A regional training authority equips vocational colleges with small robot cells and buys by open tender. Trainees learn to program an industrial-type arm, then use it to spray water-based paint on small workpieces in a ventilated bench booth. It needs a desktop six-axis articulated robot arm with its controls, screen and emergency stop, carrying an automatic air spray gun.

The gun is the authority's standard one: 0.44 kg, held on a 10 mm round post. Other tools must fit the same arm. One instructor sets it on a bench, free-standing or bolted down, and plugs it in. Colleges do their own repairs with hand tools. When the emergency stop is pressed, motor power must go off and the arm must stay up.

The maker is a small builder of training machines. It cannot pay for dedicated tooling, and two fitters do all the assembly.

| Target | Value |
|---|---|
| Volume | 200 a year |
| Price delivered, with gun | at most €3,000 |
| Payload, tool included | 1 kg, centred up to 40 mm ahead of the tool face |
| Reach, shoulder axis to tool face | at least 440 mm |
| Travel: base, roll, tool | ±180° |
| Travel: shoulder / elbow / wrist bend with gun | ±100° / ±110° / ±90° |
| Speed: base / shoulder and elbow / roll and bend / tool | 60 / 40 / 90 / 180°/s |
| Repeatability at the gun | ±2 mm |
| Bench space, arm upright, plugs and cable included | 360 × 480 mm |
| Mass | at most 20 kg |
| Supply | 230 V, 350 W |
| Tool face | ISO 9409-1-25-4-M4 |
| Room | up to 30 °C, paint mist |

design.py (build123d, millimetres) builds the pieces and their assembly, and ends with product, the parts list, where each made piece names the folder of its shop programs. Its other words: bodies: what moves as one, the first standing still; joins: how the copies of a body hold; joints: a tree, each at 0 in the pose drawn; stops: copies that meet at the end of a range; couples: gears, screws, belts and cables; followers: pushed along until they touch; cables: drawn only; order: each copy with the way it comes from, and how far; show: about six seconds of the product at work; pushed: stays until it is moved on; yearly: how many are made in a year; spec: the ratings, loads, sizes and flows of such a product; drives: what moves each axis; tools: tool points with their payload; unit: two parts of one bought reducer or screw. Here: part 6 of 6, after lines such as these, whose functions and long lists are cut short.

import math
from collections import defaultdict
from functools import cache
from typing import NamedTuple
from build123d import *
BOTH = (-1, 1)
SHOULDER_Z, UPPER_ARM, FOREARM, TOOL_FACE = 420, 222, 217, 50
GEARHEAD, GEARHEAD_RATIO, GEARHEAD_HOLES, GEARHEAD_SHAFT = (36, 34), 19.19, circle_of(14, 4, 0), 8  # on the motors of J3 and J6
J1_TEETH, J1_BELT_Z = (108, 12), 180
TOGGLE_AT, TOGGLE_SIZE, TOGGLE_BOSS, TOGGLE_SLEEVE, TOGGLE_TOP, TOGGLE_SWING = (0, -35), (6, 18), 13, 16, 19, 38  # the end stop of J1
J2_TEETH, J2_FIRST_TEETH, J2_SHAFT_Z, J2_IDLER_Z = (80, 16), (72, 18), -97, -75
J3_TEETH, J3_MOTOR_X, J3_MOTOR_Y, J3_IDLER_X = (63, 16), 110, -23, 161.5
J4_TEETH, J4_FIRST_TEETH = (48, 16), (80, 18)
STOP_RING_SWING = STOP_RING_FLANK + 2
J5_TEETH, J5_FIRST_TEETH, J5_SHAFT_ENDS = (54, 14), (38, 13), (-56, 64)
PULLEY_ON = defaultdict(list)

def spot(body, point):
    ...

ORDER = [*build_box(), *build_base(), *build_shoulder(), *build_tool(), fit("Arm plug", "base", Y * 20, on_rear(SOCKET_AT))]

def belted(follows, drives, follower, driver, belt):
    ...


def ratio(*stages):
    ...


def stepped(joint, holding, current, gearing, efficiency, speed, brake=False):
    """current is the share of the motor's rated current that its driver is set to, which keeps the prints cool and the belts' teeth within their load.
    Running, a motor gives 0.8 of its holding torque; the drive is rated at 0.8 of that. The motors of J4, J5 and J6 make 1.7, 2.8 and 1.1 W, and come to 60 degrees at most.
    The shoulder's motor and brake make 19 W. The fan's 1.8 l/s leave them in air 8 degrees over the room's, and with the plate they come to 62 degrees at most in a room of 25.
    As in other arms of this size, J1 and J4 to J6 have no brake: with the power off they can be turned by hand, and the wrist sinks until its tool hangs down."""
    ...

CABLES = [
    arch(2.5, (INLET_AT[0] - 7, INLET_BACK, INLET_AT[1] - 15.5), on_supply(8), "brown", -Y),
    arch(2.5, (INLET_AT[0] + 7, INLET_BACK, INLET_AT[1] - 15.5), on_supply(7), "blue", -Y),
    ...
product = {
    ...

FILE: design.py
    "stops": [{"joint": joint, "at": s * swing, "between": pair} for s in BOTH
              for joint, swing, pair in (("J1 stop", TOGGLE_SWING, ["Stop toggle-1", "Sensor post-1"]), ("J4 stop", STOP_RING_SWING, ["Roll stop ring-1", "Elbow plain half-1" if s > 0 else "Elbow belt half-1"]))],
    "couples": [
        belted("J1 rotor", "J1", PULLEY_ON["J1 rotor"][0], "Column-1", "J1 belt"),
        belted("J2 countershaft", "J2", PULLEY_ON["J2 countershaft"][1], "Drum belt half-1", "J2 belt"),
        belted("J2 rotor", "J2 countershaft", PULLEY_ON["J2 rotor"][0], PULLEY_ON["J2 countershaft"][0], "J2 first belt"),
        belted("J3 pinion", "J3", PULLEY_ON["J3 pinion"][0], "Elbow belt half-1", "J3 belt"),
        *[{"follows": f"{joint} rotor", "drive": output, "ratio": GEARHEAD_RATIO, "between": [f"{joint} motor shaft-1", f"{joint} output shaft-1"], "unit": True} for joint, output in (("J3", "J3 pinion"), ("J6", "J6"))],
        belted("J4 countershaft", "J4", PULLEY_ON["J4 countershaft"][1], PULLEY_ON["forearm"][0], "J4 belt"),
        belted("J4 rotor", "J4 countershaft", PULLEY_ON["J4 rotor"][0], PULLEY_ON["J4 countershaft"][0], "J4 first belt"),
        belted("J5 countershaft", "J5", PULLEY_ON["J5 countershaft"][1], "Wrist pulley-1", "J5 belt"),
        belted("J5 rotor", "J5 countershaft", PULLEY_ON["J5 rotor"][0], PULLEY_ON["J5 countershaft"][0], "J5 first belt"),  # a quarter-turn drive over two idlers, between shafts that are square to each other
    ],
    "drives": [stepped("J1", 1.2, 0.75, ratio(J1_TEETH), 0.95, 60), stepped("J2", 1.9, 0.9, ratio(J2_TEETH, J2_FIRST_TEETH), 0.93, 40, brake=True),
               stepped("J3", 0.26, 0.82, ratio(J3_TEETH) * GEARHEAD_RATIO, 0.78, 40, brake=True), stepped("J4", 0.65, 0.34, ratio(J4_TEETH, J4_FIRST_TEETH), 0.9, 90),
               stepped("J5", 0.42, 0.57, ratio(J5_TEETH, J5_FIRST_TEETH), 0.9, 90), stepped("J6", 0.14, 0.4, GEARHEAD_RATIO, 0.8, 180)],
    "tools": [{"on": "Tool hub-1", "at": spot("tool", (TOOL_FACE, 0, 0)), "payload_kg": 1}],
    "cables": CABLES,
    "order": ORDER,
    "show": [
        {"move": {"J1": 60, "J2": -30, "J3": 10, "J5": 20}, "seconds": 1.3},
        {"move": {"J1": -125, "J2": -15, "J3": -20, "J5": 35, "J6": 30}, "seconds": 3.1},
        {"move": {"J1": -60, "J2": -45, "J3": -10, "J4": 70, "J5": 10, "J6": -70}, "seconds": 1.2},
        {"move": {"J1": 0, "J2": 0, "J3": 0, "J4": 0, "J5": 0, "J6": 0}, "seconds": 1.3},
    ],
    "spec": {"grams": 16200, "volts": 230, "watts": 350},
}
